Hand-over after the visit to the brand's product team

The customer is a consumer brand for household cleaning appliances. It has its products made under contract and sells them under its own name. It wants a window cleaning robot for people who can't safely reach the outside of their windows. The robot holds itself on upright glass, drives over it, wets it and wipes it. They plan 60,000 a year.

What they need:
- It presses itself on the glass with 59 N and climbs at 100 mm/s or more.
- Mass 1.3 kg, because users lift it out of a window with one hand.
- It turns on the spot inside a framed pane 400 mm square, and stands no more than 100 mm off the glass without its plug, to pass behind shutters.
- It also works on frameless panes and must not drive off their edges.
- It carries at least 45 ml of cleaning liquid and wets the glass ahead of it in both directions of travel.
- It runs on their stock adapter: 24 V, 3 A, 72 W, right-angle 5.5 x 2.5 mm plug with a locking nut for an 8 mm thread.
- If the mains fails, it stays where it is for 20 minutes.
- Their safety rope, up to 5 mm thick, is tied on by the user from outside. Its anchorage must take 500 N.
- Use at 5 to 50 °C, in mist and drips.
- Users fill it and take off what needs washing without tools.
- IEC 60335-1, and IEC 62133-2 for any battery.

Price: 75 dollars ex works at most, for a shop price near 300.

The maker is a contract manufacturer of small appliances with its own moulding, board assembly and final assembly. Its regular suppliers cover stamping, sheet metal, casting, machining, springs, rubber, foam, textiles, extrusion, blow moulding, printing, motors, cells and packaging.

## Design

**Staying on, yet moving**

The robot must grip the glass and slide over it at once. I plan for 1.56 kg with liquid, so 15 N pulls it down, and a wet cloth drags on top of that.

A magnet on each side of the pane needs a second half indoors and fades across insulating glass. Sealed suction cups let go at a joint or an edge. A fan that keeps pulling against a leak forgives both, so I take vacuum.

Two turning cloth discs could wipe and walk, but then the cloth that must slide also has to hold: 15 N out of 59 N is a friction of 0.25 before it moves at all. I separate the jobs. Two rubber tracks grip and a microfibre pad wipes. The tracks lie 186 mm apart, at the ends of the body, and the pad fills the rest.

The pad sits on its own plate, which floats 2.2 mm on four posts. A silicone lip closes the gap between plate and chassis, and where it runs decides who gets the force. I estimate that the vacuum acts on 259 cm² of glass, so 59 N needs 2.3 kPa. The lip encloses 233 cm² at its middle, which pulls the chassis with 53 N. The four springs take back 6 N, leaving 47 N on the tracks and 12 N on the pad.

A climb asks 15 N for weight and perhaps 6 to 10 N for drag. That is a friction of 0.45 to 0.53 under the belts, the figure I trust least. Even with the centre of mass 50 mm off the glass and axles 55 mm apart, 15 × 50 / 55 = 14 N moves from the upper pair of axles to the lower. The upper pair keeps about 10 N of its 23.5, so it stays down.

**Fan and height**

A 76 mm impeller at 17,000 rpm has a rim speed of 68 m/s. With warm air at 1.16 kg/m³, a slip of 0.85 and 62% of the work as pressure, it gives about 2.8 kPa against an assumed leak of 4 l/s. Pressure goes with the diameter squared, so 65 mm would give 2.0 kPa and fall short. The impeller is die-cast aluminium, turned true in one chucking and shrunk on the shaft. A plastic bore would creep and lose that fit.

The housing has two scrolls, half a turn apart, that feed a slot at each end of the body. Ribs under its ducts stand on the track frames, so it helps to hold the chassis floor against the vacuum.

The fan motor ends 60 mm off the glass. A board above it with 17 mm plugs, and the 22 mm jack over them, would reach 100 mm before any lead has room to bend. So the main board has a 45 mm hole and lies round the 42 mm motor. The body ends at about 86.5 mm.

**Track drive**

Each belt is an HTD 245-5M, a stock length, 17 mm wide with a tread. Two wheels of 27 teeth and 55 mm centres use its 49 teeth exactly, so it needs no tensioner. The belt can't stretch over a flange; the inboard flange is a separate ring, spin welded on afterwards.

The cost limit settles the gearing. Brushless gearmotors with a brake would hold the robot in a power cut, but so should a worm with a lead angle of 4.9°, without the brake. I use a brushed 385 motor, a single-start worm on 40 teeth and a 12:36 spur pair: 120 to 1. At 6,400 rpm the belt runs at 120 mm/s.

The climb's 25 N over two belts, with the lever taken out to the tread at 24.5 mm, is 0.31 N m each. The motor gives 9 mN m × 120 × 0.38 = 0.41 N m. At the current limit, 0.8 N m on the axle puts 0.8 / 3 / 0.012 = 22 N of thrust on the worm; the motor's ball bearings take 40 N.

The worm is turned brass. Its acetal wheel is moulded with a plain rim and then hobbed, because the teeth lean. The output gear is PA6, unlike the acetal pinion that it meets. Frames, side plates and gear cases are PA6-GF30, for stiffness at the bushes and at the rope.

**Wetting, edges and rope**

A pump with jets needs hoses and valves. Instead each side has its own tank with a 16 mm ultrasonic mesh disc in its outer wall, and only the leading one sprays. On a climb that disc lies above its liquid and would run dry. So a fibre wick, 8 mm thick and 28 mm long, leads from each disc to about 1 mm from its tank's inner wall. Three ribs in the nozzle ring hold it and let liquid past. Under the fill mark a tank has about 14.4 cm² of plan and 18 mm of depth: 26 ml.

Near each corner of the pad a 10 mm port is evacuated through a narrow channel, and a tube leads to a pressure sensor. When the port passes an edge, its vacuum collapses. From the port's outer side to the pad's window are 24 mm, or 0.2 s at full speed, in which to stop.

The rope goes round a hardened 3 mm pin in a yoke on the lower track. Even as a point load on the 9 mm span, 500 N gives 500 × 9 / 4 / 2.65 = 425 MPa. Three screws take the pull into the track frame: 219 N on the lowest, 141 N on each of the others.

**Making and joining**

At 60,000 a year the housings and plates are injection moulded, with draft and with most openings facing the draw. Tanks and pad plate are ABS. Shell, chassis and fan housing are flame-retardant PC-ABS, as they carry jack, rocker, battery, fan and boards. Some pieces need slides, among them the shell, fan housing and track frames. Lip, nozzle rings and filler plugs are pressed silicone; pad, gasket and control strip are die cut. Thread-forming screws go straight into bosses.

Motors, belts, bushes, battery, switches, sensors and wicks are bought. The jack's plug has a wider pitch than the rocker's, so they can't be swapped. No lead crosses a turning joint; the four port tubes flex with the plate's 2.2 mm.

Track modules and fan unit are built on the bench, where the fan is also run and balanced, then screwed to the chassis. Plate, battery and boards follow. The shell's leads have enough loop to plug in before it closes. Tanks and pad come last. For service, the pad peels off, and then all twelve shell screws can be reached; a tank comes off with two.

**Against the brief**

- 59 N: to be tested. The sum gives 72 N (2.8 kPa × 259 cm²), but with an assumed leak.
- Climbing speed: 120 mm/s, met if the belts find their friction on wet glass. To be tested.
- Mass: missed. My tally is 1.5 kg, of which the two track modules are 0.4. The shell's denser plastic, named under the standards, makes up 26 g of it: 174 cm³ × 0.15 g/cm³. I know no cheap way to lose 0.2 kg: would 1.5 kg still do for one hand?
- 400 mm pane: met; the corners sweep a 329 mm circle.
- Height: met at 86.5 mm. With the adapter's plug in, it is 131 mm.
- Frameless edges: to be tested.
- Liquid: met, 52 ml, of which the wicks' fibres take up less than 1. Wetting ahead: to be tested. On a climb the wick has to lift the liquid 27 mm. With pores 0.2 mm wide and a surface tension of 0.03 N/m, both assumed, it can lift it 2 × 0.03 / (0.0001 × 1000 × 9.81) = 0.061 m; whether it feeds the disc fast enough is to be tested. Sideways, the mist leaves parallel to the glass, so how well it wets is to be tested.
- Adapter: to be tested. The sum is 2.97 A with all drives at their rating, with almost nothing to spare, and its 0.11 A for nozzles and controls is an estimate. Short overloads of the tracks, up to 0.7 A a motor, are to be tested. With 2.21 A for all else they would make 3.61 A, so the main board reads the adapter's current and slows the tracks to stay under 3 A. With 0.7 A in both motors they get at most 0.79 / 1.4 = 56% of the voltage, and the robot is then slower than 100 mm/s.
- Power cut: to be tested. 17.8 Wh × 0.85 / 37 W = 24 minutes when new, about 20 when aged. That leaves nothing for the cold: if an aged pack falls short at 5 °C, it needs more capacity. The fan then runs at 15,000 rpm and gives about 56 N. That the worm holds is to be tested.
- Rope: to be tested. The pin passes by calculation, as its hardened steel yields above 1000 MPa against the 425; the plastic yoke, frame feet and chassis bosses are open. A 5 mm rope fits: 6.1 mm are free all round the pin, and the yoke turns its end back out.
- 5 to 50 °C and mist: to be tested. A hood over each belt keeps its drips off the boards, but the exhaust slot at the upper end opens upward and has to be tried under drips.
- Filling and washing without tools: met, by a pull-out plug and a peel-off pad.
- Standards: to be tested. Jack and rocker sit in the shell, which is flame-retardant PC-ABS like the chassis. Plain ABS would be a little cheaper and lighter, but it goes on burning once a bad contact has lit it. For the battery, a test report to IEC 62133-2 is still needed.
- 75 dollars: not costed. The worm drive and belts of a stock length serve it, but parts, moulding and assembly must be priced before release.

There is no separate emergency stop. If the rocker cut every drive, the fan included, only the rope would hold. So switching off stops only the tracks; a transistor on the main board keeps the fan running until the user also holds down the start key for two seconds.

The model that follows still has the 0.2 kg too much. Please don't release it before the brand has answered on the mass and the wicks have been tested on a climb, nor before it has been priced and has passed the other tests named above, first of all those of the belts' grip, the stop at edges, the hold in a power cut and the rope's anchorage.

design.py (build123d, millimetres) builds the pieces and their assembly, and ends with product, the parts list, where each made piece names the folder of its shop programs. Its other words: bodies: what moves as one, the first standing still; joins: how the copies of a body hold; joints: a tree, each at 0 in the pose drawn; holds_by: the pair that keeps a setting, or hand, or load; stops: copies that meet at the end of a range; couples: gears, screws, belts and cables; springs: their two ends; cables: drawn only; order: each copy with the way it comes from, and how far; show: about six seconds of the product at work; stands: false if it is held, hung or bolted down; mounted: what a wall, door or bench holds; comes_out: pulls right out; bends: pressed aside as the other moves; yearly: how many are made in a year; spec: the ratings, loads, sizes and flows of such a product; drives: what moves each axis; tools: tool points with their payload. Part 1 of 4:

FILE: design.py
"""Tracked window cleaning robot with a vacuum fan and two ultrasonic spray tanks.

Body frame: origin at the pad's centre on the glass, X from tank to tank, Y along the control strip
toward the key, Z away from the glass. The assembly stands upright, as on a window.
"""
import math
from functools import cache

from build123d import *


# ---- general
DRAFT = 0.7
CENTRE_HEIGHT = 122.2  # the pad's centre above the lowest edge
SCREW_D, SCREW_L, SCREW_HEAD, PILOT, CLEAR, BOSS = 2.9, 9.5, 5.5, 2.3, 3.2, 6  # thread-forming screws, ISO 7049 ST2.9
SMALL_D, SMALL_L, SMALL_HEAD, SMALL_PILOT, SMALL_CLEAR, SMALL_BOSS = 2.2, 6.5, 4.2, 1.75, 2.4, 4.8  # ST2.2
BOARD_T = 1.6

# ---- outline and heights; a plan is a list of corners (x, y, radius), counter-clockwise
HALF_WIDTH, CORNER_Y, BOW_Y, CORNER_R, BOW_R = 120, 118.7, 124.5, 11.5, 2000
OUTLINE = [(HALF_WIDTH, -CORNER_Y, CORNER_R), (HALF_WIDTH, CORNER_Y, CORNER_R), (0, BOW_Y, BOW_R),
           (-HALF_WIDTH, CORNER_Y, CORNER_R), (-HALF_WIDTH, -CORNER_Y, CORNER_R), (0, -BOW_Y, BOW_R)]
PLATE_Z, PLATE_TOP, PLATE_RIM = 4, 5.7, 10.4
CHASSIS_Z, FLOOR_Z, SEAM_Z = 14, 16, 20.2

# ---- top shell
WALL = 2
SKIRT_Z, STEP_Z, STEP_IN, SIDE_DRAFT = 24.6, 26.7, 2.7, 1.5
BEVEL_SIDE, BEVEL_END, BEVEL_RISE = 3, 4.5, 1.25  # the bevel's foot under the wing, and its slope
WING_Z, WING_R = 62.2, 380
SPINE_END = 113
SPINE_CROWN = (87.5, 62.4)  # pairs hold in the middle and at the spine's ends
FACET_IN_X, FACET_IN_Z = (38.8, 52.6), (82, 59.4)
FACET_OUT_X, FACET_OUT_Z = (45.3, 63.5), (77.5, 57.4)
DISH_DEPTH, DISH_X, DISH_TURN_Y, DISH_END_Y, DISH_EDGE = 1.9, 82, 47, 72, 4
SPEAKER_AT, SPEAKER_ROWS, SPEAKER_SLOT, SPEAKER_PITCH = (-94.4, 94.6), (4, 5, 4, 5, 4), (2.1, 1.1), (3, 2)
SPEAKER_DROP = 3.6  # its seat under the wing's skin
ROPE_SLOT_W, ROPE_SLOT_Z, TOP_NOTCH_Z = 10.6, 35, 55.5
SHELL_SCREWS = [(sx * x, sy * y) for x, y in ((44.5, 111), (84, 106), (84.5, 46.5)) for sx in (1, -1) for sy in (1, -1)]
TOWER_Z = 36  # where the shell's bosses meet the chassis
BUTTRESS_T, BUTTRESS_GAP = 1.4, 0.3  # ribs through the bosses beside each track, which back its side plate

# ---- control strip, key, rocker and jack
STRIP_W, STRIP_L, STRIP_T, STRIP_Z, STRIP_R, STRIP_BED = 22.8, 143, 0.5, 82.2, 480, 1.5
KEY_W, KEY_Y0, KEY_Y1, KEY_RIM, KEY_PROUD, KEY_FLANGE_Z, KEY_TRAVEL = 15, 32.6, 61.8, 1.1, 0.6, 73.5, 0.25
KEY = [(KEY_W / 2, KEY_Y0, 1.6), (KEY_W / 2, KEY_Y1, 7.3), (-KEY_W / 2, KEY_Y1, 7.3), (-KEY_W / 2, KEY_Y0, 1.6)]
LAMP_Y, LAMP_D = 54.6, 2.4
SWITCH_Y, SWITCH_W, SWITCH_H, SWITCH_BODY = 46, 6, 5, 3.5  # tactile switch 6 x 6 x 5
KEY_BOARD, KEY_BOARD_Y, KEY_BOARD_Z, KEY_SCREW_X = (36, 38), 44, 62, 14.5
ROCKER_Y = -41.2
JACK_Y, JACK_D, JACK_OUT, JACK_FLANGE, JACK_IN, BARREL_D, BARREL_L = -60, 8, 9.1, 11, 9, 5.5, 9.5  # 5.5 x 2.5 barrel, 8 mm locking thread
JACK_FLAT = 3.5  # from the axis; the barrel's flat keys it in the shell's D-shaped hole
JACK_HOLE, JACK_Z, JACK_SEAT_T = JACK_FLANGE + 0.4, 76.2, 2  # a level seat under the strip
PLUG_GAP = 15  # the plug's tip in front of the jack's mouth
KNURL_L, KNURL_POINTS, KNURL_ROWS, KNURL_DEPTH = 8, 24, 4, 0.4  # diamond knurl on the plug's nut
NUT_D, NUT_AT, NUT_L, NECK_END, PLUG_BODY, BOOT_L, CORD_D = 15, 8, 13, 38, (11.5, 27, 17), 18, 3.5  # along the plug from its tip

# ---- exhaust inserts and grips
INSERT_Y, INSERT_FRONT, INSERT_Z, INSERT_WALL, SEAM = 79.5, 115.6, 55, 1.8, 0.25
INSERT = [(37.2, INSERT_Y, 10), (40.2, INSERT_FRONT, 2.5), (-40.2, INSERT_FRONT, 2.5), (-37.2, INSERT_Y, 10)]
LIP_Y, SCOOP_W, SCOOP_Z, MOUTH_W, MOUTH_TOP = 96.5, (72.6, 75.4), (61.5, 57.6), 57.2, 70
SILL_Y, SHUT_OFF = LIP_Y + 1, 5  # the scoop's floor starts a little before the lip, so that the mould shuts at a slant
INSERT_SCREW, EAR_T, PANEL_EAR_T = (45.5, 92), 2, 3
CHEEK_T = 1.4  # walls at both sides of the slot, between which the fan's duct lies
GRIP = [(67.7, -42.5, 9), (67.7, 42.5, 9), (57, 46, 8), (50.2, 51, 2.2), (42.4, 0, 260), (50.2, -51, 2.2), (57, -46, 8)]
GRIP_HOLLOW = [(64.6, -41, 7), (64.6, 41, 7), (51.6, 46.2, 2), (44.4, 0, 250), (51.6, -46.2, 2)]
GRIP_Z, GRIP_TOP, GRIP_ARCH_R = 44, 73, 150
GRIP_SCREW = (58, 55.5)

# ---- spray tanks
TANK_FLARE, BEYOND = 0.34, 124
LID_X, LID_Y, LID_UNDER, LID_T = 75.2, 39.7, 3.5, 2
TANK_X, TANK_Y, TANK_FACE_X, TANK_WALL = 83, 36.5, 116.7, 1.8
RECESS_Z, RECESS_X, TANK_SKIRT_X, TANK_Z = 22.2, 80.5, 114.6, 24
TANK_FLOOR_Z = 27.3  # 26 ml up to the mark; the nozzle's plug lies under the floor
LEAD_SLOT, NOZZLE_PLUG, NOZZLE_PLUG_AT = (3.4, 4.6), (5.5, 10, 3.6), (104, -8)  # the slot passes the lead's half of the plug
TANK_SCREWS, TANK_EAR_Z, TANK_EAR_D = [(95.7, -43.6), (104.5, 46.6)], 38, 5.2
NOZZLE_AT, NOZZLE_TURN, HOOD_R, HOOD_L, SEAT_R, SEAT_HOLE = (112.8, -31.6, 39), 15, 13.5, 30, 11.7, 16.4
HOOD_RIM_R, HOOD_RIM = 14.2, 1.4
RING_D, RING_H, RING_BORE, DISC_D, DISC_T, DISC_AT = 20, 3.4, 9, 16, 0.8, 1.2
WICK_D, WICK_L = 8, 28  # from the disc to 1 mm before the tank's inner wall, where the liquid lies on a climb
LEAD_HOLE_Y, LEAD_HOLE_Z, LEAD_HOLE_D = 15, 42, 7
GROMMET_D, GROMMET_LIP, GROMMET_BORE = 8.6, 0.6, 1.5
TONGUE_IN, TONGUE_H, GLUE_LINE = 1, 0.7, 0.1  # the tank's rim stands in a rebate of its lid
FILLER_AT, FILLER_D, TETHER_OFF = (104.5, 31.5), 12, 12.5
TETHER_D, TETHER_HEAD, HOLE_FLARE = 4, 5.4, 22  # the stud is wetted and pushed in from outside
LEVEL_MARK = (88, 111, 11.4)  # from, to and height of the line that the tank is filled to
CAP_W, CAP_L, CAP_T, TAB_W, TAB_L, VENT_D = 19, 28.6, 2.2, 9, 18.6, 0.5

# ---- tracks: belts and wheels to HTD 5M
TRACK_Y, AXLE_X, AXLE_Z, BELT_W = 93.1, 27.5, 24.5, 17
BELT_PITCH, WHEEL_TEETH, PITCH_LINE, BELT_TOOTH, TREAD = 5, 27, 0.57, (2.9, 2.06), (1.2, 0.8)  # 49 teeth fit the axles' distance exactly
PITCH_R = BELT_PITCH * WHEEL_TEETH / (2 * math.pi)
WHEEL_R, WHEEL_L, FLANGE_R, FLANGE_T, DISH_R, HUB_D = PITCH_R - PITCH_LINE, 20, 22.5, 1.4, 16, 10
DRUM_END, DRUM_BORE, RING_T, RING_SPIGOT = 18.9, 35.2, 1.3, 2.5  # the inboard flange is a ring with a spigot in the drum
# A track module has its origin between the axles on the frame's face: y away from the glass, z inboard.
FRAME_Y, FRAME_T, HOOD_DEPTH, HOOD_OUT, SIDE_T = 82.4, 2, 21.4, 27.5, 1.8
FRAME_FOOT = FLOOR_Z - AXLE_Z
ARCH = [(AXLE_X + HOOD_OUT, FRAME_FOOT, 0), (AXLE_X + HOOD_OUT, HOOD_OUT, HOOD_OUT),
        (-AXLE_X - HOOD_OUT, HOOD_OUT, HOOD_OUT), (-AXLE_X - HOOD_OUT, FRAME_FOOT, 0)]
SHOE = [(12.4, -18.6, 1), (4.6, -10.5, 8), (3.4, -4.5, 1), (-3.4, -4.5, 1), (-4.6, -10.5, 8), (-12.4, -18.6, 1)]
SIDE_SCREWS, FOOT_X, FOOT_ALONG, FOOT_Z, FOOT_T = [(48.5, 21), (-48.5, 21), (0, 5.5)], 59.5, -9, 24, 3
AXLE_D, JOURNAL_D, AXLE_FLAT, RUN_PLAY, WHEEL_AT, WHEEL_SEAT = 6, 4, 2.1, 0.04, -20.8, (6, 14)
INNER_BUSH, OUTER_BUSH, INNER_BUSH_AT, OUTER_BUSH_AT = (6, 10, 4), (4, 8, 3), -0.5, -24.1  # ISO 2795
END_PLAY = 0.5  # from an axle's end to the floor of its seat
# Gearing 40 x 3 = 120 to 1: 6,400 rpm at the motor gives 53 rpm, and 120 mm/s on the belt's pitch line.
# 9 mNm x 120 x 0.44 (worm) x 0.87 (spur stage, bushes, belt) = 0.41 Nm; a climb asks 0.31
WORM_MODULE, WORM_WHEEL_TEETH, WORM_PITCH_D, WORM_L, WORM_WHEEL_W = 0.6, 40, 7, 11, 4
SPUR_MODULE, PINION_TEETH, GEAR_TEETH, SHIFT, GEAR_W, GEAR_AT, PINION_W, PINION_AT = 0.75, 12, 36, 0.3, 6, 5.9, 7.8, 5.5
BACKLASH, PRESSURE_ANGLE, PIN_D, PIN_L, PIN_AT, WORM_PLANE = 0.14, 20, 3, 22, 1, 16.9
WORM_LEAD, WORM_BORE, WORM_LEAD_IN = math.pi * WORM_MODULE, 3.02, 0.3
LEAD_ANGLE = math.degrees(math.atan(WORM_MODULE / WORM_PITCH_D))
WORM_NECK, WORM_HUB_L, SET_SCREW_D, SET_SCREW_L, MOTOR_FLAT = 2, 4.5, 2, 2.5, 1.2
WORM_END, SET_SCREW_AT = WORM_L / 2 + WORM_NECK + WORM_HUB_L, WORM_L / 2 + WORM_NECK + WORM_HUB_L / 2
PIN_Y = SPUR_MODULE * (PINION_TEETH + GEAR_TEETH) / 2
WORM_Y = PIN_Y - (WORM_MODULE * WORM_WHEEL_TEETH + WORM_PITCH_D) / 2
CASE_HALF, CASE_LOW, CASE_HIGH, CASE_END, CASE_WALL, CASE_ROUND = 16.5, -16.4, 33.2, 22.8, 1.6, 0.5
CASE = [(AXLE_X + CASE_HALF, CASE_LOW, 4.6), (AXLE_X + CASE_HALF, CASE_HIGH, 4.6), (AXLE_X - CASE_HALF, CASE_HIGH, 4.6), (AXLE_X - CASE_HALF, CASE_LOW, 4.6)]
CASE_NOTCH, CASE_NOTCH_Z = [(42, 70, 0), (42, FRAME_Y + 0.8, 0), (-42, FRAME_Y + 0.8, 0), (-42, 70, 0)], AXLE_Z + CASE_HIGH + 0.8  # room for the case under the exhaust insert
CASE_SCREWS = [(AXLE_X + 11.6, 28.3), (AXLE_X - 11.6, 28.3), (AXLE_X - 11.9, -11.8)]
WORM_RELIEF_W, WORM_RELIEF_DEPTH, WORM_RELIEF_BLEND = 6.4, 0.8, 1  # a step in the case's end wall, in which the worm runs free
MOTOR_X = AXLE_X + CASE_HALF + 0.3
MOTOR_D, MOTOR_L, MOTOR_BOSS, MOTOR_HOLES, MOTOR_SCREW, MOTOR_SHAFT, MOTOR_SHAFT_L = 27.7, 37.8, 10, 16, 2.5, 3, 22  # 385 motor
ENCODER_D, ENCODER_L, MOTOR_ROOM = 20, 6, 1  # the can lies in a trough of the floor, with this room round it
DRIVER_WAY, BUNG_HEAD = 6, 0.7  # the motor's screws go in on the bit through the far wall, which is then plugged

# ---- rope anchor: a yoke on the lower track's side plate, behind the shell's slot; y as in the module, z from the plate's inner face
ANCHOR_D, ANCHOR_L, ANCHOR_X, ANCHOR_Y, ANCHOR_Z, ROPE_GAP = 3, 16, -7.2, 19, -9, 6.1  # a rope to 5 mm passes the gap all round the pin
YOKE_W, YOKE_CHEEK, YOKE_WALL, YOKE_END, YOKE_PAD_T = 9, 3.4, 1.6, -12.3, 3
YOKE_SCREWS = [(11.5, 29.5), (-11.5, 29.5)]

# ---- fan
# At 17,000 rpm the rim runs at 68 m/s; with slip 0.85 and 62% of the work as pressure, the fan holds 2.8 kPa against a leak of 4 l/s.
INLET_D, IMPELLER_D, IMPELLER_Z, VANE_H, VANES, BACK_T = 40, 76, 16.8, 8.5, 13, 1.2
VANE_LINE = ((20, 0), (28, 20), (36.8, 33))  # radius and angle; it meets the rim at 50 degrees
FAN_SHAFT, FAN_THREAD, IMPELLER_BORE, IMPELLER_HUB = 5, 4, 3.99, 8.6
FAN_TIP_Z, HUB_Z, HUB_TOP = 0.6, 5, 13.2  # heights above the vanes' edge
BALANCE_RING = (3, 0.7)  # width and height of the stock on the back's rim that balancing drills away
HOUSING_Z, HOUSING_WALL, ROOF_Z, DOME_Z, DOME_D = 16.65, 1.8, 29.8, 33, 43
HALF_SCROLL = [(6.2, 40.5, 3), (6.2, 74.5, 2), (-26.2, 74.5, 2), (-26.2, 49.1, 12), (-54.3, 9, 44), (-31.2, -40.5, 32)]
SCROLL = HALF_SCROLL + [(-x, -y, r) for x, y, r in HALF_SCROLL]
DUCT_Y, DUCT_MOUTH_Y, DUCT_HALF, DUCT_LOW, DUCT_TOP = 64, 81, 28, 59.6, 69.6
FAN_EARS, FAN_EAR_T = [(s * x, s * y) for x, y in ((45.5, 24), (47.8, -30.6)) for s in (1, -1)], 3
DUCT_RESTS = (-22, 2)  # ribs under each duct, on which the housing stands on a track frame
GASKET_T, GASKET_EDGES = 1, (-0.9, HOUSING_WALL + 0.8)
FAN_MOTOR_D, FAN_MOTOR_L, FAN_BOSS, FAN_PCD = 42, 27, 14, 28
# The swirl behind the impeller lies 0.6 kPa under the air in the shell, and draws 1 l/s through the motor's slots and the dome's: 11 W warm it by 10 K.
VENT_R, VENT = 14.5, (4, 8)

# ---- pad plate, seal and pad
NOTCH_X, NOTCH_Y, BUMPER_L, BUMPER_Z = 50.5, 79.5, 15, 0.8
WINDOW, GRILLE_HOLE, GRILLE_PITCH, GRILLE_RING_R = (155, 98), 3.4, 6.75, 66
PORT_AT, PORT_D, PORT_Z, CHANNEL, CHANNEL_END = (96.5, 94.5), 10, 1.6, (2, 0.8), (66, 46)
TAP_D, TAP_BORE, TAP_TOP, TUBE_D, TUBE_HOLE = 3.2, 1.6, 16, 3.5, 6.5  # nipples and tubes to the pressure sensors
DRIVER_HOLE, DRIVER_COLLAR = 7.6, 10.4  # ways to the shell's screws
PAD_T, HEM_W = 3, 4
HALF_PAD = [(119.6, 118.2, 26), (51.5, 121.2, 8), (51.5, 78.8, 8), (-51.5, 78.8, 8), (-51.5, 121.2, 8), (-119.6, 118.2, 26)]
PAD = HALF_PAD + [(-x, -y, r) for x, y, r in HALF_PAD]
GUIDE_SLOT = 1.4  # the guides are slots toward the centre, so both mouldings may shrink as they will
POST_AT, POST_D, POST_TOP, GUIDE_TOP, SPRING_TOP, FLOAT_IN = (97, 70), 6.4, 27, 26, 20, 1.2
SPRING_D, SPRING_WIRE, SPRING_FREE, SPRING_COILS = 10, 0.6, 20, 5
# The vacuum acts on 259 cm2 of glass: 59 N need 2.3 kPa. 233 cm2 lie inside the middle of the seal's lip, so nine tenths of the pull go to the tracks.
SEAL_X, SEAL_Y, SEAL_R = 100, 55, 16
SEAL = [(SEAL_X, -SEAL_Y, SEAL_R), (SEAL_X, SEAL_Y, SEAL_R), (-SEAL_X, SEAL_Y, SEAL_R), (-SEAL_X, -SEAL_Y, SEAL_R)]
SEAL_BEAD, SEAL_RIB_Z, SEAL_WALL, SEAL_WALL_TOP = 2, 11, -2.2, 9.6
LIP_OUT, LIP_T, LIP_PRESS = 5.2, 0.6, 0.5  # the lip's reach, thickness and preload on the plate
FLOOR_RIB_PITCH, FLOOR_RIB_Z = 24, 9  # ribs under the floor, against the vacuum

# ---- electrics on the chassis
MAIN_BOARD, MAIN_BOARD_Z, MAIN_BOARD_HOLE = (80, 114), 38, 45
BOARD_SCREWS = [(26, 22), (-26, 22), (26, -22), (-26, -22), (-20, 52), (20, -52)]
BATTERY, BATTERY_X, BATTERY_Y, STRAP_W, STRAP_T, STRAP_SCREW_Y, CUSHION_T = (25, 96, 22), 65, -13, 11, 1.8, 54, 1.5
STRAP_Z, CUSHION = FLOOR_Z + BATTERY[2] + 1, (STRAP_W - 1, BATTERY[1] - 14)
SENSOR_BOARD, SENSOR_BOARD_X, SENSOR_BOARD_Z, SENSOR_SCREW_Y = (22, 76), -65.5, 19.5, 34.5
SENSOR_H, SENSORS = 9.5, [(0, 26 - 8.5 * k) for k in range(5)]  # on their board: the chamber's, then one for each edge port
NIPPLE_AT, NIPPLE_TOP = (-48, 46), 22
EYE_Y, EYE_D, LAMP_SLOT_X, LAMP_SLOT, WINDOW_T = 112.2, 6.5, 17.5, (25, 6.5), 1.2
LAMP_BOARD, LAMP_BOARD_X, LAMP_BOARD_Z, LAMP_BOARD_SCREWS = (70, 8), 4, 26, (-27.5, 35.6)
# Connectors: kind, x, y and turn on their board. Kinds: JST series, poles, pitch, width, mated height.
CONNECTORS = {"NV2": (2, 5, 8.5, 17), **{f"VH{poles}": (poles, 3.96, 8.5, 16.5) for poles in (2, 3, 4)}, **{f"PH{poles}": (poles, 2, 4.5, 8) for poles in (2, 4, 5, 6)}}
SOCKETS = {"jack": ("NV2", -31, -51.5, 0), "rocker": ("VH2", 9.5, -51.5, 0), "battery": ("VH3", 34.5, -47, 90), "fan": ("VH4", 34.5, -30, 90),
           "upper motor": ("PH6", 36, 34, 90), "lower motor": ("PH6", -36, -34, 90), "right nozzle": ("PH2", 36, 14, 90),
           "left nozzle": ("PH2", -36, 14, 90), "speaker": ("PH2", -36, 32, 90), "key": ("PH5", -21, 36, 0), "lamps": ("PH5", -36, 46, 90),
           "sensors": ("PH4", -36, -12, 90)}
KEY_SOCKET_Y, LAMP_SOCKET_X, SENSOR_SOCKET_Y = -14, -17.5, -27.5

# ---- rocker switch and loudspeaker, as sold
ROCKER_SWITCH_L = 15  # rim length, in front of the panel
ROCKER_SWITCH_W = 10.5  # rim width
ROCKER_SWITCH_RIM = 1.5  # rim thickness
ROCKER_SWITCH_CUT_L = 13.5  # cut-out length
ROCKER_SWITCH_CUT_W = 8.5  # cut-out width
ROCKER_SWITCH_PANEL_MIN = 0.8  # thinnest panel
ROCKER_SWITCH_PANEL_MAX = 2  # thickest panel
ROCKER_SWITCH_DEPTH = 10.5  # body depth behind the panel's front, without the tabs
ROCKER_SWITCH_TILT = 11  # tilt of the rocker to either side
ROCKER_SWITCH_TAB_W = 2.8  # width of the push-on tabs
ROCKER_SWITCH_TAB_L = 6  # length of the tabs
ROCKER_SWITCH_TABS = [[0, 0], [5, 0]]  # tabs' places, x and y
SPEAKER_D = 20  # outside diameter
SPEAKER_H = 4  # depth over all
SPEAKER_RIM = 1.6  # width of the gasket on the rim
SPEAKER_RIM_H = 0.5  # gasket thickness
SPEAKER_TRAY = 2  # basket depth, rim to floor
SPEAKER_FLOOR = 14.6  # diameter of the basket's floor
SPEAKER_CUP = 10  # magnet cup diameter
SPEAKER_VENT = 1.6  # vents in the floor

UP = (Align.CENTER, Align.CENTER, Align.MIN)
DOWN = (Align.CENTER, Align.CENTER, Align.MAX)
SIDES = (1, -1)


# ---------------------------------------------------------------- features
def slope(degrees):
    return math.tan(math.radians(degrees))


def corners(plan):
    """Each corner of a plan: its place and radius, the ways in and on, the way outward and the angle turned."""
    spots = [Vector(x, y) for x, y, _ in plan]
    for k, (_, _, r) in enumerate(plan):
        come, go = (spots[k] - spots[k - 1]).normalized(), (spots[(k + 1) % len(plan)] - spots[k]).normalized()
        yield spots[k], r, come, go, Vector(come.Y + go.Y, -come.X - go.X).normalized(), math.atan2(come.cross(go).Z, come.dot(go))


def grown(plan, grow):
    return [(*tuple(at + out * (grow / math.cos(turn / 2)))[:2], max(r + math.copysign(1, turn) * grow, r / 2) if r else 0) for at, r, _, _, out, turn in corners(plan)]


def contour(plan, grow=0.0, z=0.0):
    """A plan as a wire with rounded corners, grown outward; z is a height, or a function of x and y."""
    rounds = []
    for at, r, come, go, out, turn in corners(grown(plan, grow)):
        reach = r * math.tan(abs(turn) / 2)
        rounds.append((at - come * reach, at - out * math.copysign(r / math.cos(turn / 2) - r, turn), at + go * reach))
    edges = []
    for k, (a, b, c) in enumerate(rounds):
        edges += [Edge.make_three_point_arc(a, b, c)] if plan[k][2] else []
        edges.append(Edge.make_line(c, rounds[(k + 1) % len(plan)][0]))
    if callable(z):
        return Wire([Edge.make_spline([(p.X, p.Y, z(p.X, p.Y)) for p in e.positions([k / 6 for k in range(7)])], parameters=list(range(7))) for e in edges])
    return Wire(edges).moved(Pos(0, 0, z))


def stack(plan, *levels):
    """A solid with straight sides between levels (grow, z) of one plan."""
    return Solid.make_loft([contour(plan, *level) for level in levels], ruled=True)


def drafted(plan, z0, z1, grow=0.0, draft=DRAFT):
    """A plan drawn from z0 to z1; it narrows on the way."""
    return stack(plan, (grow, z0), (grow - abs(z1 - z0) * slope(draft), z1))


def oblong(x0, x1, y0, y1, r=0.0):
    return [(x1, y0, r), (x1, y1, r), (x0, y1, r), (x0, y0, r)]


def peg(d, z0, z1, draft=DRAFT):
    """A round boss or core pin, d across at z0, that narrows toward z1."""
    plane = Plane((0, 0, z0), x_dir=(1, 0, 0), z_dir=(0, 0, math.copysign(1, z1 - z0)))
    if not draft:
        return Solid.make_cylinder(d / 2, abs(z1 - z0), plane)
    return Solid.make_cone(d / 2, d / 2 - abs(z1 - z0) * slope(draft), abs(z1 - z0), plane)


def pilot(d, z0, z1):
    """The cored hole for a thread-forming screw, d across where the screw grips."""
    return peg(d + 0.06, z0, z1, 0.5)


def block(x0, x1, y0, y1, z0, z1):
    return Solid.make_box(x1 - x0, y1 - y0, z1 - z0, Plane((x0, y0, z0)))


def bar(a, b, width):
    """The plan of a rib from a to b."""
    side = (Vector(b) - Vector(a)).normalized().cross(Vector(0, 0, 1)) * (width / 2)
    return [(p.X, p.Y, 0) for p in (Vector(a) + side, Vector(b) + side, Vector(b) - side, Vector(a) - side)]


def quartered(x, y):
    return [(sx * x, sy * y) for sx in SIDES for sy in SIDES]


# ---------------------------------------------------------------- the body's skin
def wing(x):
    return WING_Z - WING_R + math.sqrt(WING_R ** 2 - x * x)


def strip_height(y):
    return STRIP_Z - STRIP_R + math.sqrt(STRIP_R ** 2 - y * y)


def on_wing(x, y, drop=0.0):
    """A place on the wing, or drop under it, with z square to it."""
    return Pos(x, y, wing(x)) * Rot(0, math.degrees(math.asin(x / WING_R)), 0) * Pos(0, 0, -drop)


def on_strip(y, drop=0.0):
    return Pos(0, y, strip_height(y)) * Rot(-math.degrees(math.asin(y / STRIP_R)), 0, 0) * Pos(0, 0, -drop)


@cache
def under_arch(top, radius, half, plane="XZ"):
    """All that lies under an arc of that crown height, across the body (XZ) or along it (YZ)."""
    foot = top - radius + math.sqrt(radius ** 2 - half ** 2)
    with BuildPart() as solid:
        with BuildSketch(getattr(Plane, plane)):
            with BuildLine():
                ThreePointArc((-half, foot), (0, top), (half, foot))
                Polyline((half, foot), (half, -20), (-half, -20), (-half, foot))
            make_face()
        extrude(amount=170, both=True)
    return solid.part


def under_wing(drop):
    return under_arch(WING_Z - drop, WING_R, 170)


def under_strip(drop):
    return under_arch(STRIP_Z - drop, STRIP_R, 90, "YZ")


def ease(a, b, width):
    """The larger of two sizes, blended over width."""
    return (a + b + math.hypot(a - b, width)) / 2


def roof_section(y, wall):
    """Across the body at y: crown, facet, hollow flank, finger dish and wing, wall under the skin."""
    along = abs(y) / SPINE_END
    at = lambda pair, power=2: pair[0] + (pair[1] - pair[0]) * along ** power
    fade = min(max((DISH_END_Y - abs(y)) / 20, 0), 1)
    dish = DISH_DEPTH * fade * fade * (3 - 2 * fade)
    inner, outer, crown = Vector(at(FACET_IN_X), 0, at(FACET_IN_Z)), Vector(at(FACET_OUT_X), 0, at(FACET_OUT_Z)), at(SPINE_CROWN, 2.15)
    high = ease(outer.Z - wing(outer.X) + dish, 0, 2)
    low = lambda x: Vector(x, 0, wing(x) - dish)
    heel, toe = low(outer.X + 0.14 * high + 0.8), low(outer.X + 0.6 * high + 4)
    edge = ease(DISH_X - 0.85 * ease(abs(y) - DISH_TURN_Y, 0, 4), toe.X + DISH_EDGE + 2, 2)
    chain = [Vector(inner.X / 2, 0, crown), inner, outer, heel, toe, low(edge - DISH_EDGE), low(edge - DISH_EDGE / 2)]
    normals = [Vector((b - a).Z, 0, (a - b).X).normalized() for a, b in zip(chain, chain[1:])]
    inner, outer, heel, toe, foot = (p + (m + n) * (wall / (1 + m.dot(n))) for p, m, n in zip(chain[1:], normals, normals[1:]))
    top = lambda x: Vector(x, 0, wing(x) - wall * 1.03)
    sweep = [outer, outer + (heel - outer) * 0.7, toe + (heel - toe) * 0.7, toe]
    step = [foot, top(edge - DISH_EDGE / 2) - Vector(0, 0, dish), top(edge - DISH_EDGE / 2), top(edge)]
    edges = [Edge.make_three_point_arc((-inner.X, y, inner.Z), (0, y, crown - wall), (inner.X, y, inner.Z))]
    for s in SIDES:
        put = lambda *points: [Vector(s * p.X, y, p.Z) for p in points]
        edges += [Edge.make_line(*put(inner, outer)), Edge.make_bezier(*put(*sweep)), Edge.make_line(*put(toe, foot)), Edge.make_bezier(*put(*step)),
                  Edge.make_three_point_arc(*put(top(edge), top(100), top(BEYOND))), Edge.make_line(*put(top(BEYOND), Vector(BEYOND, 0, 0)))]
    return Wire([*edges, Edge.make_line((BEYOND, y, 0), (-BEYOND, y, 0))])


@cache
def roof(wall=0.0):
    return Solid.make_loft([roof_section(y, wall) for y in range(-126, 127, 7)])


@cache
def sides(wall=0.0):
    """Skirt, step, side wall and bevel all round; with a wall, the room inside, open at the seam."""
    bevel = lambda x, y: wing(x) - BEVEL_SIDE - (BEVEL_END - BEVEL_SIDE) * min(max((abs(y) - 104) / 12, 0), 1) - 0.4 * wall
    inset = STEP_IN + (wing(HALF_WIDTH / 2) - STEP_Z) * slope(SIDE_DRAFT) * 0.7 + wall
    return stack(OUTLINE, (-wall, SEAM_Z - bool(wall)), (-wall - 0.12, SKIRT_Z - 0.45 * wall), (-wall - STEP_IN, STEP_Z - 0.45 * wall),
                 (-inset, bevel), (-inset - 7, lambda x, y: bevel(x, y) + 7 * BEVEL_RISE), (-inset - 7.5, 100))


@cache
def skin(wall=0.0):
    return sides(wall) & roof(wall)


@cache
def valley(wall=0.0):
    """The trough for the control strip; with a wall, what stands under it."""
    plan, bed = oblong(-STRIP_W / 2, STRIP_W / 2, -STRIP_L / 2, STRIP_L / 2, STRIP_W / 2 - 0.2), STRIP_T + wall
    foot = lambda x, y: strip_height(y) - bed
    return stack(plan, (wall - 0.3, 60), (wall - 0.3, lambda x, y: foot(x, y) - 0.6), (wall + 8.3, lambda x, y: foot(x, y) + 8), (wall + 8.3, 100)) - under_strip(bed)


def flared(x, half, r, inner=None):
    """A tank's trapezoid: half long at x, cut off at inner, open toward the side."""
    inner = x if inner is None else inner
    near, far = half + (inner - x) * TANK_FLARE, half + (BEYOND - x) * TANK_FLARE
    return [(inner, -near, r), (BEYOND, -far, 0), (BEYOND, far, 0), (inner, near, r)]


LID, TANK, POCKET = flared(LID_X, LID_Y, 8), flared(TANK_X, TANK_Y, 7), flared(TANK_X, TANK_Y, 7, RECESS_X + 0.3)
SKIRT = flared(LID_X, LID_Y, 0, TANK_SKIRT_X)


def ear_plan(x, y):
    """A tank's screw ear, from the screw to the tank's wall."""
    way = Vector(TANK_FLARE, -math.copysign(1, y)).normalized()
    plan = bar(Vector(x, y) - way * (TANK_EAR_D / 2), Vector(x, y) + way * 3.8, TANK_EAR_D)
    return [(px, py, r) for (px, py, _), r in zip(plan, (2.4, 0, 0, 2.4))]


@cache
def recess(wall=0.0):
    """The right tank's bay with the rebate for its lid; with a wall, what stands behind it."""
    deep = lambda plan, z, grow: drafted(plan, z - wall, 70, grow + wall, -DRAFT)
    with BuildPart() as bay:
        add(deep(LID, 36, 0.1) - under_wing(LID_UNDER + 0.1 + wall))
        add([deep(POCKET, RECESS_Z, 0.2), deep(SKIRT, RECESS_Z, 0.02)])
        add([deep(ear_plan(*at), TANK_EAR_Z, 0.15) for at in TANK_SCREWS])
    return bay.part


def both_sides(shape):
    return [shape, shape.mirror(Plane.YZ)]


def both_ends(shape):
    return [shape, shape.rotate(Axis.Z, 180)]


def scoop(drop=0.0):
    """The hollow in front of an exhaust slot; its back leans by the draft."""
    return Solid.make_loft([Pos(0, y, z) * Rot(90 + DRAFT, 0, 0) * contour(oblong(-w / 2 - drop, w / 2 + drop, -drop, 30, 3 + drop))
                            for y, w, z in zip((LIP_Y, BEYOND), SCOOP_W, SCOOP_Z)], ruled=True)


def front_notch(grow=0.0):
    """Where the scoop runs out over the shell's end wall."""
    return drafted(oblong(-SCOOP_W[1] / 2, SCOOP_W[1] / 2, INSERT_FRONT - 2, 140), 50, 70, grow - 0.15, -3) - under_wing(BEVEL_END - 0.3 + grow)


def rope_slots(grow=0.0):
    slot = lambda z: drafted(oblong(-ROPE_SLOT_W / 2, ROPE_SLOT_W / 2, INSERT_FRONT - 0.4 + grow / 4, 140), z - grow, 70, grow, -DRAFT)
    return [slot(TOP_NOTCH_Z), slot(ROPE_SLOT_Z).rotate(Axis.Z, 180)]


def before_rope_slot():
    """The room up to the slanted land behind the rope's slot, on which the mould shuts."""
    return drafted(oblong(-20, 20, -INSERT_FRONT - 1.4, INSERT_FRONT + 1.4), ROPE_SLOT_Z - 2, 70, 0, 3)


def lead_holes():
    return both_sides(Solid.make_cylinder(LEAD_HOLE_D / 2, 3.2, Plane((RECESS_X - 2.6, LEAD_HOLE_Y, LEAD_HOLE_Z), z_dir=(1, 0, 0))))


def rocker_hole(more):
    half = ROCKER_SWITCH_CUT_L / 2 + more
    return oblong(-ROCKER_SWITCH_CUT_W / 2, ROCKER_SWITCH_CUT_W / 2, ROCKER_Y - half, ROCKER_Y + half)


ROCKER_HOLE = rocker_hole(0.7)  # in the strip, which the snap wedges pass


def panel_cuts(rocker, jack, flat=JACK_HOLE):
    """The rocker's cut-out and the jack's hole, cut off at a flat."""
    return [drafted(rocker, 70, 90, 0, 0), (peg(jack, 70, 90, 0) - block(-jack, jack, flat, 2 * jack, 70, 90)).moved(Pos(0, JACK_Y))]


def wedge_seat():
    """The slope under the bed on which the rocker's snap wedges close."""
    x, y = ROCKER_SWITCH_CUT_W / 2, ROCKER_SWITCH_CUT_L / 2
    return Solid.make_loft([contour(oblong(-x, x, -y - more, y + more), 0, z) for more, z in ((-0.2, -0.8), (0.85, -3))], ruled=True).moved(on_strip(ROCKER_Y))


# Bosses under the shell: places, foot, top of the hole, diameter, pilot.
SHELL_BOSSES = [(SHELL_SCREWS[:4], TOWER_Z, 56, BOSS, PILOT), (SHELL_SCREWS[4:], TOWER_Z, 47, BOSS, PILOT),
                (quartered(*INSERT_SCREW), INSERT_Z + PANEL_EAR_T, 65.2, BOSS, PILOT), (quartered(*GRIP_SCREW), GRIP_Z + PANEL_EAR_T, 54.6, BOSS, PILOT),
                ([(s * KEY_SCREW_X, SWITCH_Y) for s in SIDES], KEY_BOARD_Z + BOARD_T, 79, SMALL_BOSS, SMALL_PILOT)]


@cache
def make_top_shell():
    bed = STRIP_T + STRIP_BED
    with BuildPart() as room:  # what the core forms
        add(skin(WALL))
        add([valley(STRIP_BED), *both_sides(recess(RECESS_Z - SEAM_Z + 0.01))], mode=Mode.SUBTRACT)
        standing = [peg(d, foot, 95, -0.5).moved(Pos(*at)) for places, foot, _, d, _ in SHELL_BOSSES for at in places]
        standing += both_sides(drafted(GRIP, 50, 95, 1.5, -0.5))  # collars round the grips
        standing += [peg(SMALL_BOSS, TANK_EAR_Z - 5.6, TANK_EAR_Z - 1, -DRAFT).moved(Pos(s * x, y)) for x, y in TANK_SCREWS for s in SIDES]
        standing += [drafted(KEY, KEY_FLANGE_Z, 90, 1.6, -DRAFT)]  # guide for the key
        ring = peg(SPEAKER_D + 1.6, 38, 60, -DRAFT) - peg(SPEAKER_D - 2.6, 38, 60)
        standing += [ring.moved(Pos(*SPEAKER_AT)) & block(-20, 20, -20, 20, 0, 10).moved(on_wing(*SPEAKER_AT, SPEAKER_DROP))]
        standing += [peg(JACK_FLANGE + 3.4, JACK_Z - JACK_SEAT_T, 80, -DRAFT).moved(Pos(0, JACK_Y))]
        standing += [drafted(bar((-u, JACK_Y - v), (u, JACK_Y + v), 1.2), JACK_Z - JACK_SEAT_T, 84, 0, -DRAFT) for u, v in ((19, 0), (10, 10), (10, -10))]
        standing += [drafted(oblong(-ROPE_SLOT_W / 2 - 1.4, ROPE_SLOT_W / 2 + 1.4, -BOW_Y, 4 - INSERT_FRONT), ROPE_SLOT_Z - 1.5, 66, 0, -DRAFT) - before_rope_slot()]
        face = FRAME_Y + HOOD_DEPTH + SIDE_T + BUTTRESS_GAP
        standing += [drafted(bar((x, math.copysign(face, y)), (x, math.copysign(BOW_Y, y)), BUTTRESS_T - 0.3), TOWER_Z + 0.5, 66, 0, -0.5) for x, y in SHELL_SCREWS[:4]]
        add(standing, mode=Mode.SUBTRACT)
    with BuildPart() as shell:
        add(skin())
        add(room.part, mode=Mode.SUBTRACT)
        add([valley(), *both_sides(recess())], mode=Mode.SUBTRACT)
        add((drafted(KEY, 74.5, 90, KEY_RIM + 0.3) & under_strip(-KEY_PROUD)) - under_strip(bed - 0.5))  # rim round the key
        add([drafted(KEY, 70, 90, 0.3), *panel_cuts(rocker_hole(0.15), JACK_D + 0.2, JACK_FLAT + 0.1), wedge_seat(), *lead_holes()], mode=Mode.SUBTRACT)
        add([*both_sides(drafted(GRIP, GRIP_Z, 95)), *both_ends(drafted(INSERT, INSERT_Z - 5, 95, 0.06))], mode=Mode.SUBTRACT)
        add(peg(JACK_FLANGE + 0.3, JACK_Z, 80, -2).moved(Pos(0, JACK_Y)), mode=Mode.SUBTRACT)
        add(both_sides(peg(4, RECESS_Z + 0.1, RECESS_Z - 0.5, 10).moved(Pos(TANK_FACE_X, 0))), mode=Mode.SUBTRACT)  # room for the tanks' gate marks
        add([*both_ends(front_notch()), *rope_slots()], mode=Mode.SUBTRACT)
        holes = [pilot(d, foot, top).moved(Pos(*at)) for places, foot, top, _, d in SHELL_BOSSES for at in places]
        holes += [pilot(SMALL_PILOT, TANK_EAR_Z + 0.1, TANK_EAR_Z - 6).moved(Pos(s * x, y)) for x, y in TANK_SCREWS for s in SIDES]
        add(holes, mode=Mode.SUBTRACT)
        with BuildSketch(Plane.XY.offset(44)):  # speaker slots
            for row, count in enumerate(SPEAKER_ROWS):
                with Locations((SPEAKER_AT[0], SPEAKER_AT[1] + (row - 2) * SPEAKER_PITCH[1])):
                    with GridLocations(SPEAKER_PITCH[0], 0, count, 1):
                        SlotOverall(*SPEAKER_SLOT)
        extrude(amount=12, mode=Mode.SUBTRACT)
    return shell.part


def screw_ear(root, at, z):
    """A flat ear from root to a screw at its round end."""
    with BuildPart() as ear:
        with BuildSketch(Plane.XY.offset(z)):
            with Locations(at):
                Circle(BOSS / 2 + 0.6)
            add(Face(contour(bar(root, at, BOSS + 1.2))))
            with Locations(at):
                Circle(CLEAR / 2, mode=Mode.SUBTRACT)
        extrude(amount=PANEL_EAR_T)
    return ear.part


def behind_sill():
    return drafted(oblong(-50, 50, 70, SILL_Y + (SCOOP_Z[0] - 50) * slope(SHUT_OFF)), 50, 80, 0, SHUT_OFF)


def insert_mouth():
    """The way in for the fan's duct."""
    return drafted(oblong(-MOUTH_W / 2, MOUTH_W / 2, 75, INSERT_Y + 3), 50, MOUTH_TOP, 0.2)


def slot_cheeks():
    """The walls beside the duct and beside the slot; they shut the air room off from the inside of the body."""
    inner, front = MOUTH_W / 2 + 0.2, LIP_Y + 0.5
    plans = [oblong(inner, inner + CHEEK_T, INSERT_Y, front), oblong(inner, 42, front - CHEEK_T, front)]
    return [wall for plan in plans for wall in both_sides(drafted(plan, INSERT_Z + 3.6, 80, 0, -0.5))]


@cache
def make_exhaust_insert():
    inside = drafted(INSERT, INSERT_Z - 1, 90, -SEAM - INSERT_WALL, 1)
    with BuildPart() as insert:
        add(drafted(INSERT, INSERT_Z, 90, -SEAM) & skin())
        add(scoop(), mode=Mode.SUBTRACT)
        add((inside & roof(WALL) & behind_sill()).cut(*slot_cheeks()), mode=Mode.SUBTRACT)  # air room under the lip
        add((inside & block(-50, 50, LIP_Y, 130, 50, 61)).cut(scoop(INSERT_WALL), *slot_cheeks()), mode=Mode.SUBTRACT)
        add(insert_mouth(), mode=Mode.SUBTRACT)
        add(drafted(CASE_NOTCH, 50, CASE_NOTCH_Z), mode=Mode.SUBTRACT)
        x, y = ANCHOR_X + ANCHOR_L + 0.6, FRAME_Y + HOOD_DEPTH - ANCHOR_Z  # a finger keeps the rope's pin in its seat
        add(drafted(oblong(x, x + 1.5, y - 2, y + 2), 58, AXLE_Z + ANCHOR_Y - ANCHOR_D / 2, 0, 0.5))
        for s in SIDES:
            add(screw_ear((s * 37.4, INSERT_SCREW[1]), (s * INSERT_SCREW[0], INSERT_SCREW[1]), INSERT_Z))
    return insert.part


@cache
def make_grip():
    with BuildPart() as grip:
        add(drafted(GRIP, GRIP_Z, 80, -SEAM) & roof().moved(Pos(1, 0, 0)) & under_arch(GRIP_TOP, GRIP_ARCH_R, 60, "YZ"))
        for s in SIDES:
            add(screw_ear((GRIP_SCREW[0] - 2, s * 44.2), (GRIP_SCREW[0], s * GRIP_SCREW[1]), GRIP_Z))
        add(stack(GRIP_HOLLOW, (-1.7, GRIP_Z + EAR_T), (-0.5, GRIP_Z + EAR_T + 1.2), (0, 80)), mode=Mode.SUBTRACT)
    return grip.part


@cache
def make_control_strip():
    with BuildPart() as strip:
        with BuildSketch(Plane.XY.offset(70)):
            SlotOverall(STRIP_L, STRIP_W, rotation=90)
            add(Face(contour(KEY, KEY_RIM + 0.45)), mode=Mode.SUBTRACT)
        extrude(amount=20)
        add(under_strip(0), mode=Mode.INTERSECT)
        add([under_strip(STRIP_T), *panel_cuts(ROCKER_HOLE, JACK_HOLE)], mode=Mode.SUBTRACT)
    return strip.part


@cache
def make_start_key():
    foot = KEY_FLANGE_Z - 1.6
    with BuildPart() as key:
        add(drafted(KEY, foot, 90, 0.05) & under_strip(-KEY_PROUD))
        add(drafted(KEY, foot, KEY_FLANGE_Z - 0.4, 1.3))  # flange behind the guide, with play so that the switch is never held down
        add(drafted(KEY, foot, 90, -1.25) & under_strip(1.6 - KEY_PROUD), mode=Mode.SUBTRACT)
        with Locations((0, SWITCH_Y)):  # stem onto the switch
            add(peg(2.8, strip_height(SWITCH_Y) - 0.3, KEY_BOARD_Z + BOARD_T + SWITCH_H))
        with Locations((0, LAMP_Y)):
            add(peg(LAMP_D + 2.4, strip_height(LAMP_Y) - 0.3, 76))
            add(peg(LAMP_D + 0.06, 70, 90, 0), mode=Mode.SUBTRACT)
    return key.part

@cache
def make_light_pipe():
    with BuildPart() as pipe:
        Cylinder(LAMP_D / 2, strip_height(LAMP_Y) + KEY_PROUD - 76, align=UP)
        chamfer(pipe.edges().sort_by(Axis.Z)[-1], 0.3)
        add(peg(LAMP_D + 1.2, 0, -1.2, 2))
        add(peg(LAMP_D, 0, -8, 1))  # down to the lamp on the board
    return pipe.part


# ---------------------------------------------------------------- spray tanks
NOZZLE = Pos(*NOZZLE_AT) * Rot(0, 0, -NOZZLE_TURN) * Rot(0, 90, 0)  # z along the spray, x toward the glass


def hood(radius, back):
    return peg(2 * radius, 0, -back, 2).moved(NOZZLE)


def spray_scoop(grow=0.0):
    return peg(2 * (SEAT_R + 0.6 + grow), 0, 14, -10).moved(NOZZLE)


def vessel():
    """The plan of the liquid's walls: the trapezoid, with one corner cut off by the nozzle's seat."""
    (x, y, _), lean = NOZZLE_AT, slope(NOZZLE_TURN)
    low = -(TANK_Y + (x - y * lean - TANK_X) * TANK_FLARE) / (1 + lean * TANK_FLARE)
    return [(TANK_X, -TANK_Y, 7), (x + (low - y) * lean, low, 2.4), (TANK_FACE_X, y + (TANK_FACE_X - x) / lean, 6),
            (TANK_FACE_X, TANK_Y + (TANK_FACE_X - TANK_X) * TANK_FLARE, 3), (TANK_X, TANK_Y, 7)]


def lead_slot(grow=0.0):
    """The way for the nozzle's lead, down through the tank's skirt."""
    at, (x, y) = (NOZZLE * Pos(0, -1, LEAD_SLOT[0] / 2 + 0.2)).position, (size / 2 for size in LEAD_SLOT)
    return drafted(oblong(-x, x, -y, y, 0.4), 28, RECESS_Z, grow, -DRAFT).moved(Pos(at.X, at.Y) * Rot(0, 0, -NOZZLE_TURN))


def tongue(play=0.0):
    """What stands up from the tank's rim and round the nozzle's seat; with play, the lid's rebate for it."""
    high = TONGUE_H + play
    return drafted(vessel(), 36, 60, play - TONGUE_IN, 0.5) & (under_wing(LID_UNDER - high) + hood(SEAT_R + high, TANK_WALL + 0.4 + play))


@cache
def make_right_tank():
    with BuildPart() as tank:
        add([drafted(TANK, 55, TANK_Z, 0.1), drafted(SKIRT, 55, RECESS_Z + 0.2, 0.15)])
        add(sides(), mode=Mode.INTERSECT)
        add(under_wing(LID_UNDER), mode=Mode.INTERSECT)
        add(hood(SEAT_R, TANK_WALL + 0.4) & block(0, BEYOND, -60, 0, NOZZLE_AT[2], 60))  # the seat's wall closes the lid's hood
        add(tongue())
        for at in TANK_SCREWS:
            add(drafted(ear_plan(*at), TANK_EAR_Z, TANK_EAR_Z + TANK_WALL))
            add(peg(SMALL_CLEAR, TANK_EAR_Z, TANK_EAR_Z + TANK_WALL, 0).moved(Pos(*at)), mode=Mode.SUBTRACT)
        add(drafted(vessel(), 55, TANK_FLOOR_Z + TANK_WALL, 0.1 - TANK_WALL), mode=Mode.SUBTRACT)
        add(drafted(vessel(), TANK_Z, TANK_FLOOR_Z, -TANK_WALL - 0.4), mode=Mode.SUBTRACT)
        add([spray_scoop(), peg(SEAT_HOLE, 1, -3, 0).moved(NOZZLE), lead_slot()], mode=Mode.SUBTRACT)
        add(peg(3.6, RECESS_Z, 30.5).moved(Pos(112.9, -43)), mode=Mode.SUBTRACT)  # cored corner
    return tank.part


def filler_hole(d):
    """A hole through the lid with a waist, which holds the plug's bead."""
    return peg(d, -LID_T / 2, 0.6, -HOLE_FLARE) + peg(d, -LID_T / 2, -LID_T - 1.6, -HOLE_FLARE)


def tether_hole():
    """It narrows to the lid's underside, where the stud's head finds a square seat."""
    return peg(TETHER_D - 0.4, -LID_T - 0.2 / slope(HOLE_FLARE), 0.6, -HOLE_FLARE)


FILLER = on_wing(*FILLER_AT)


@cache
def make_right_lid():
    panel = drafted(vessel(), 36, 60, -TANK_WALL - 0.1, 2) & under_wing(LID_T) & block(0, TANK_FACE_X - 3.4, -60, 60, 0, 90)
    with BuildPart() as lid:
        add(drafted(LID, 36, 62, -0.05) & skin())
        add([hood(HOOD_R, HOOD_L), peg(2 * HOOD_RIM_R, HOOD_RIM, -0.6, 8).moved(NOZZLE)])
        add([under_wing(LID_UNDER), panel], mode=Mode.SUBTRACT)
        add([hood(SEAT_R, 23), spray_scoop()], mode=Mode.SUBTRACT)
        add(tongue(GLUE_LINE), mode=Mode.SUBTRACT)
        for x, y in TANK_SCREWS:  # notches over the screws
            way = Vector(TANK_FLARE, -math.copysign(1, y)).normalized()
            add(drafted(bar(Vector(x, y) - way * 6, Vector(x, y) + way * 2.3, TANK_EAR_D), 36, 62, 0, -DRAFT), mode=Mode.SUBTRACT)
        add([filler_hole(FILLER_D).moved(FILLER), tether_hole().moved(FILLER * Pos(0, -TETHER_OFF))], mode=Mode.SUBTRACT)
        add(block(*LEVEL_MARK[:2], LEVEL_MARK[2] - 0.3, LEVEL_MARK[2] + 0.3, 40, 60) - under_wing(0.3), mode=Mode.SUBTRACT)
    return lid.part


@cache
def make_left_tank():
    with BuildPart() as tank:
        add(make_right_tank())
        mirror(about=Plane.YZ, mode=Mode.REPLACE)
    return tank.part


@cache
def make_left_lid():
    with BuildPart() as lid:
        add(make_right_lid())
        mirror(about=Plane.YZ, mode=Mode.REPLACE)
    return lid.part


@cache
def make_filler_plug():
    with BuildPart() as plug:
        with BuildSketch():
            with Locations((0, (CAP_W - CAP_L) / 2)):
                SlotOverall(CAP_L, CAP_W, rotation=90)
            with Locations((0, TAB_L / 2)):
                SlotOverall(TAB_L, TAB_W, rotation=90)
        extrude(amount=CAP_T)
        fillet(plug.faces().sort_by(Axis.Z)[-1].edges(), 0.6)
        r = FILLER_D / 2 + 0.3
        with BuildSketch(Plane.XZ):  # bung with a bead
            Polygon((0, 0), (0, -4), (r - 0.6, -4), (r + 0.5, -LID_T - 0.3), (r, -LID_T / 2), (r + 0.4, 0), align=None)
        revolve(axis=Axis.Z)
        r, head = TETHER_D / 2 + 0.3, TETHER_HEAD / 2
        with BuildSketch(Plane.XZ.offset(TETHER_OFF)):  # tether stud: the square back of its head catches under the lid
            Polygon((0, 0), (0, -LID_T - 4), (r - 0.9, -LID_T - 4), (head, -LID_T - 1.4), (head, -LID_T), (r, -LID_T), (r + LID_T * slope(HOLE_FLARE), 0), align=None)
        revolve(axis=Axis((0, -TETHER_OFF, 0), (0, 0, 1)))
        add(peg(FILLER_D - 3.4, -4, 0, 3), mode=Mode.SUBTRACT)
        add(peg(FILLER_D + 1.5, CAP_T, CAP_T - 0.7, 60), mode=Mode.SUBTRACT)  # thumb hollow
        with Locations((0, 0, CAP_T - 0.7)):  # cross with a pinhole, which lets air in as the tank empties
            Box(4.5, 0.5, 0.6, mode=Mode.SUBTRACT)
            Box(0.5, 4.5, 0.6, mode=Mode.SUBTRACT)
            Cylinder(VENT_D / 2, 2 * CAP_T, mode=Mode.SUBTRACT)
    return plug.part


@cache
def make_nozzle_ring():
    """Its neck is squeezed 15% in the wall; the groove narrows, and pinches the disc's rim."""
    neck, out, pinch = SEAT_HOLE / 2 + 0.35, RING_D / 2, 0.15
    with BuildPart() as ring:
        with BuildSketch(Plane.XZ):
            Polygon((RING_BORE / 2 + 0.5, RING_H), (RING_BORE / 2, DISC_AT + DISC_T), (DISC_D / 2 - pinch, DISC_AT + DISC_T - pinch), (DISC_D / 2 - pinch, DISC_AT + pinch),
                    (6, DISC_AT), (6.2, -5), (neck - 0.8, -5), (neck + 0.7, -2.8), (neck, -2.1), (neck, 0), (out, 0), (out, RING_H - 0.8), (out - 0.8, RING_H), align=None)
        revolve(axis=Axis.Z)
        add(block(RING_BORE / 2 - 1, out + 1, -0.8, 0.8, DISC_AT + 0.4, RING_H + 1), mode=Mode.SUBTRACT)  # notch for the lead
        with PolarLocations(0, 3):  # ribs that grip the wick and let liquid past
            add(block(WICK_D / 2 - 0.15, 6.4, -0.7, 0.7, -4.6, -1))
    return ring.part


# ---------------------------------------------------------------- chassis, pad plate and pad
FEET = quartered(FOOT_X, FRAME_Y - FOOT_ALONG)
STRAP_SCREWS = [(BATTERY_X, BATTERY_Y + s * STRAP_SCREW_Y) for s in SIDES]
SENSOR_SCREWS = [(SENSOR_BOARD_X, s * SENSOR_SCREW_Y) for s in SIDES]


def track_openings():
    belt = oblong(-AXLE_X - HOOD_OUT + 2, AXLE_X + HOOD_OUT - 2, FRAME_Y - FRAME_T - 0.3, FRAME_Y + HOOD_DEPTH, 1)
    gears = oblong(AXLE_X - CASE_HALF - BUNG_HEAD - 0.3, MOTOR_X + 0.5, FRAME_Y - CASE_END - 0.4, FRAME_Y, 1)
    screw = oblong(CASE_SCREWS[2][0] - 2.7, CASE_SCREWS[2][0] + 2.7, FRAME_Y - CASE_END - 2.2, FRAME_Y - CASE_END + 2, 1)
    return [hole for plan in (belt, gears, screw) for hole in both_ends(drafted(plan, CHASSIS_Z - 0.5, FLOOR_Z + 0.5, 0, -1))]


def trough(wall=0.0):
    """The room round the upper track motor's can; with a wall, the bulge under the floor."""
    axis = Plane((MOTOR_X + (0.8 if wall else -1), FRAME_Y - WORM_PLANE, AXLE_Z + WORM_Y), x_dir=(0, 0, 1), z_dir=(1, 0, 0))
    length = MOTOR_L + MOTOR_ROOM + (wall - 0.8 if wall else 1)
    return Solid.make_cylinder(MOTOR_D / 2 + MOTOR_ROOM + wall, length, axis) & block(0, HALF_WIDTH, SEAL_Y + 1.6 if wall else 0, FRAME_Y, 0, FLOOR_Z + (-1 if wall else 1))


def window_shapes(play=0.0):
    with BuildSketch() as shapes:
        Circle(EYE_D / 2 + play)
        with Locations((LAMP_SLOT_X, 0)):
            SlotOverall(LAMP_SLOT[0] + 2 * play, LAMP_SLOT[1] + 2 * play)
    return shapes.sketch
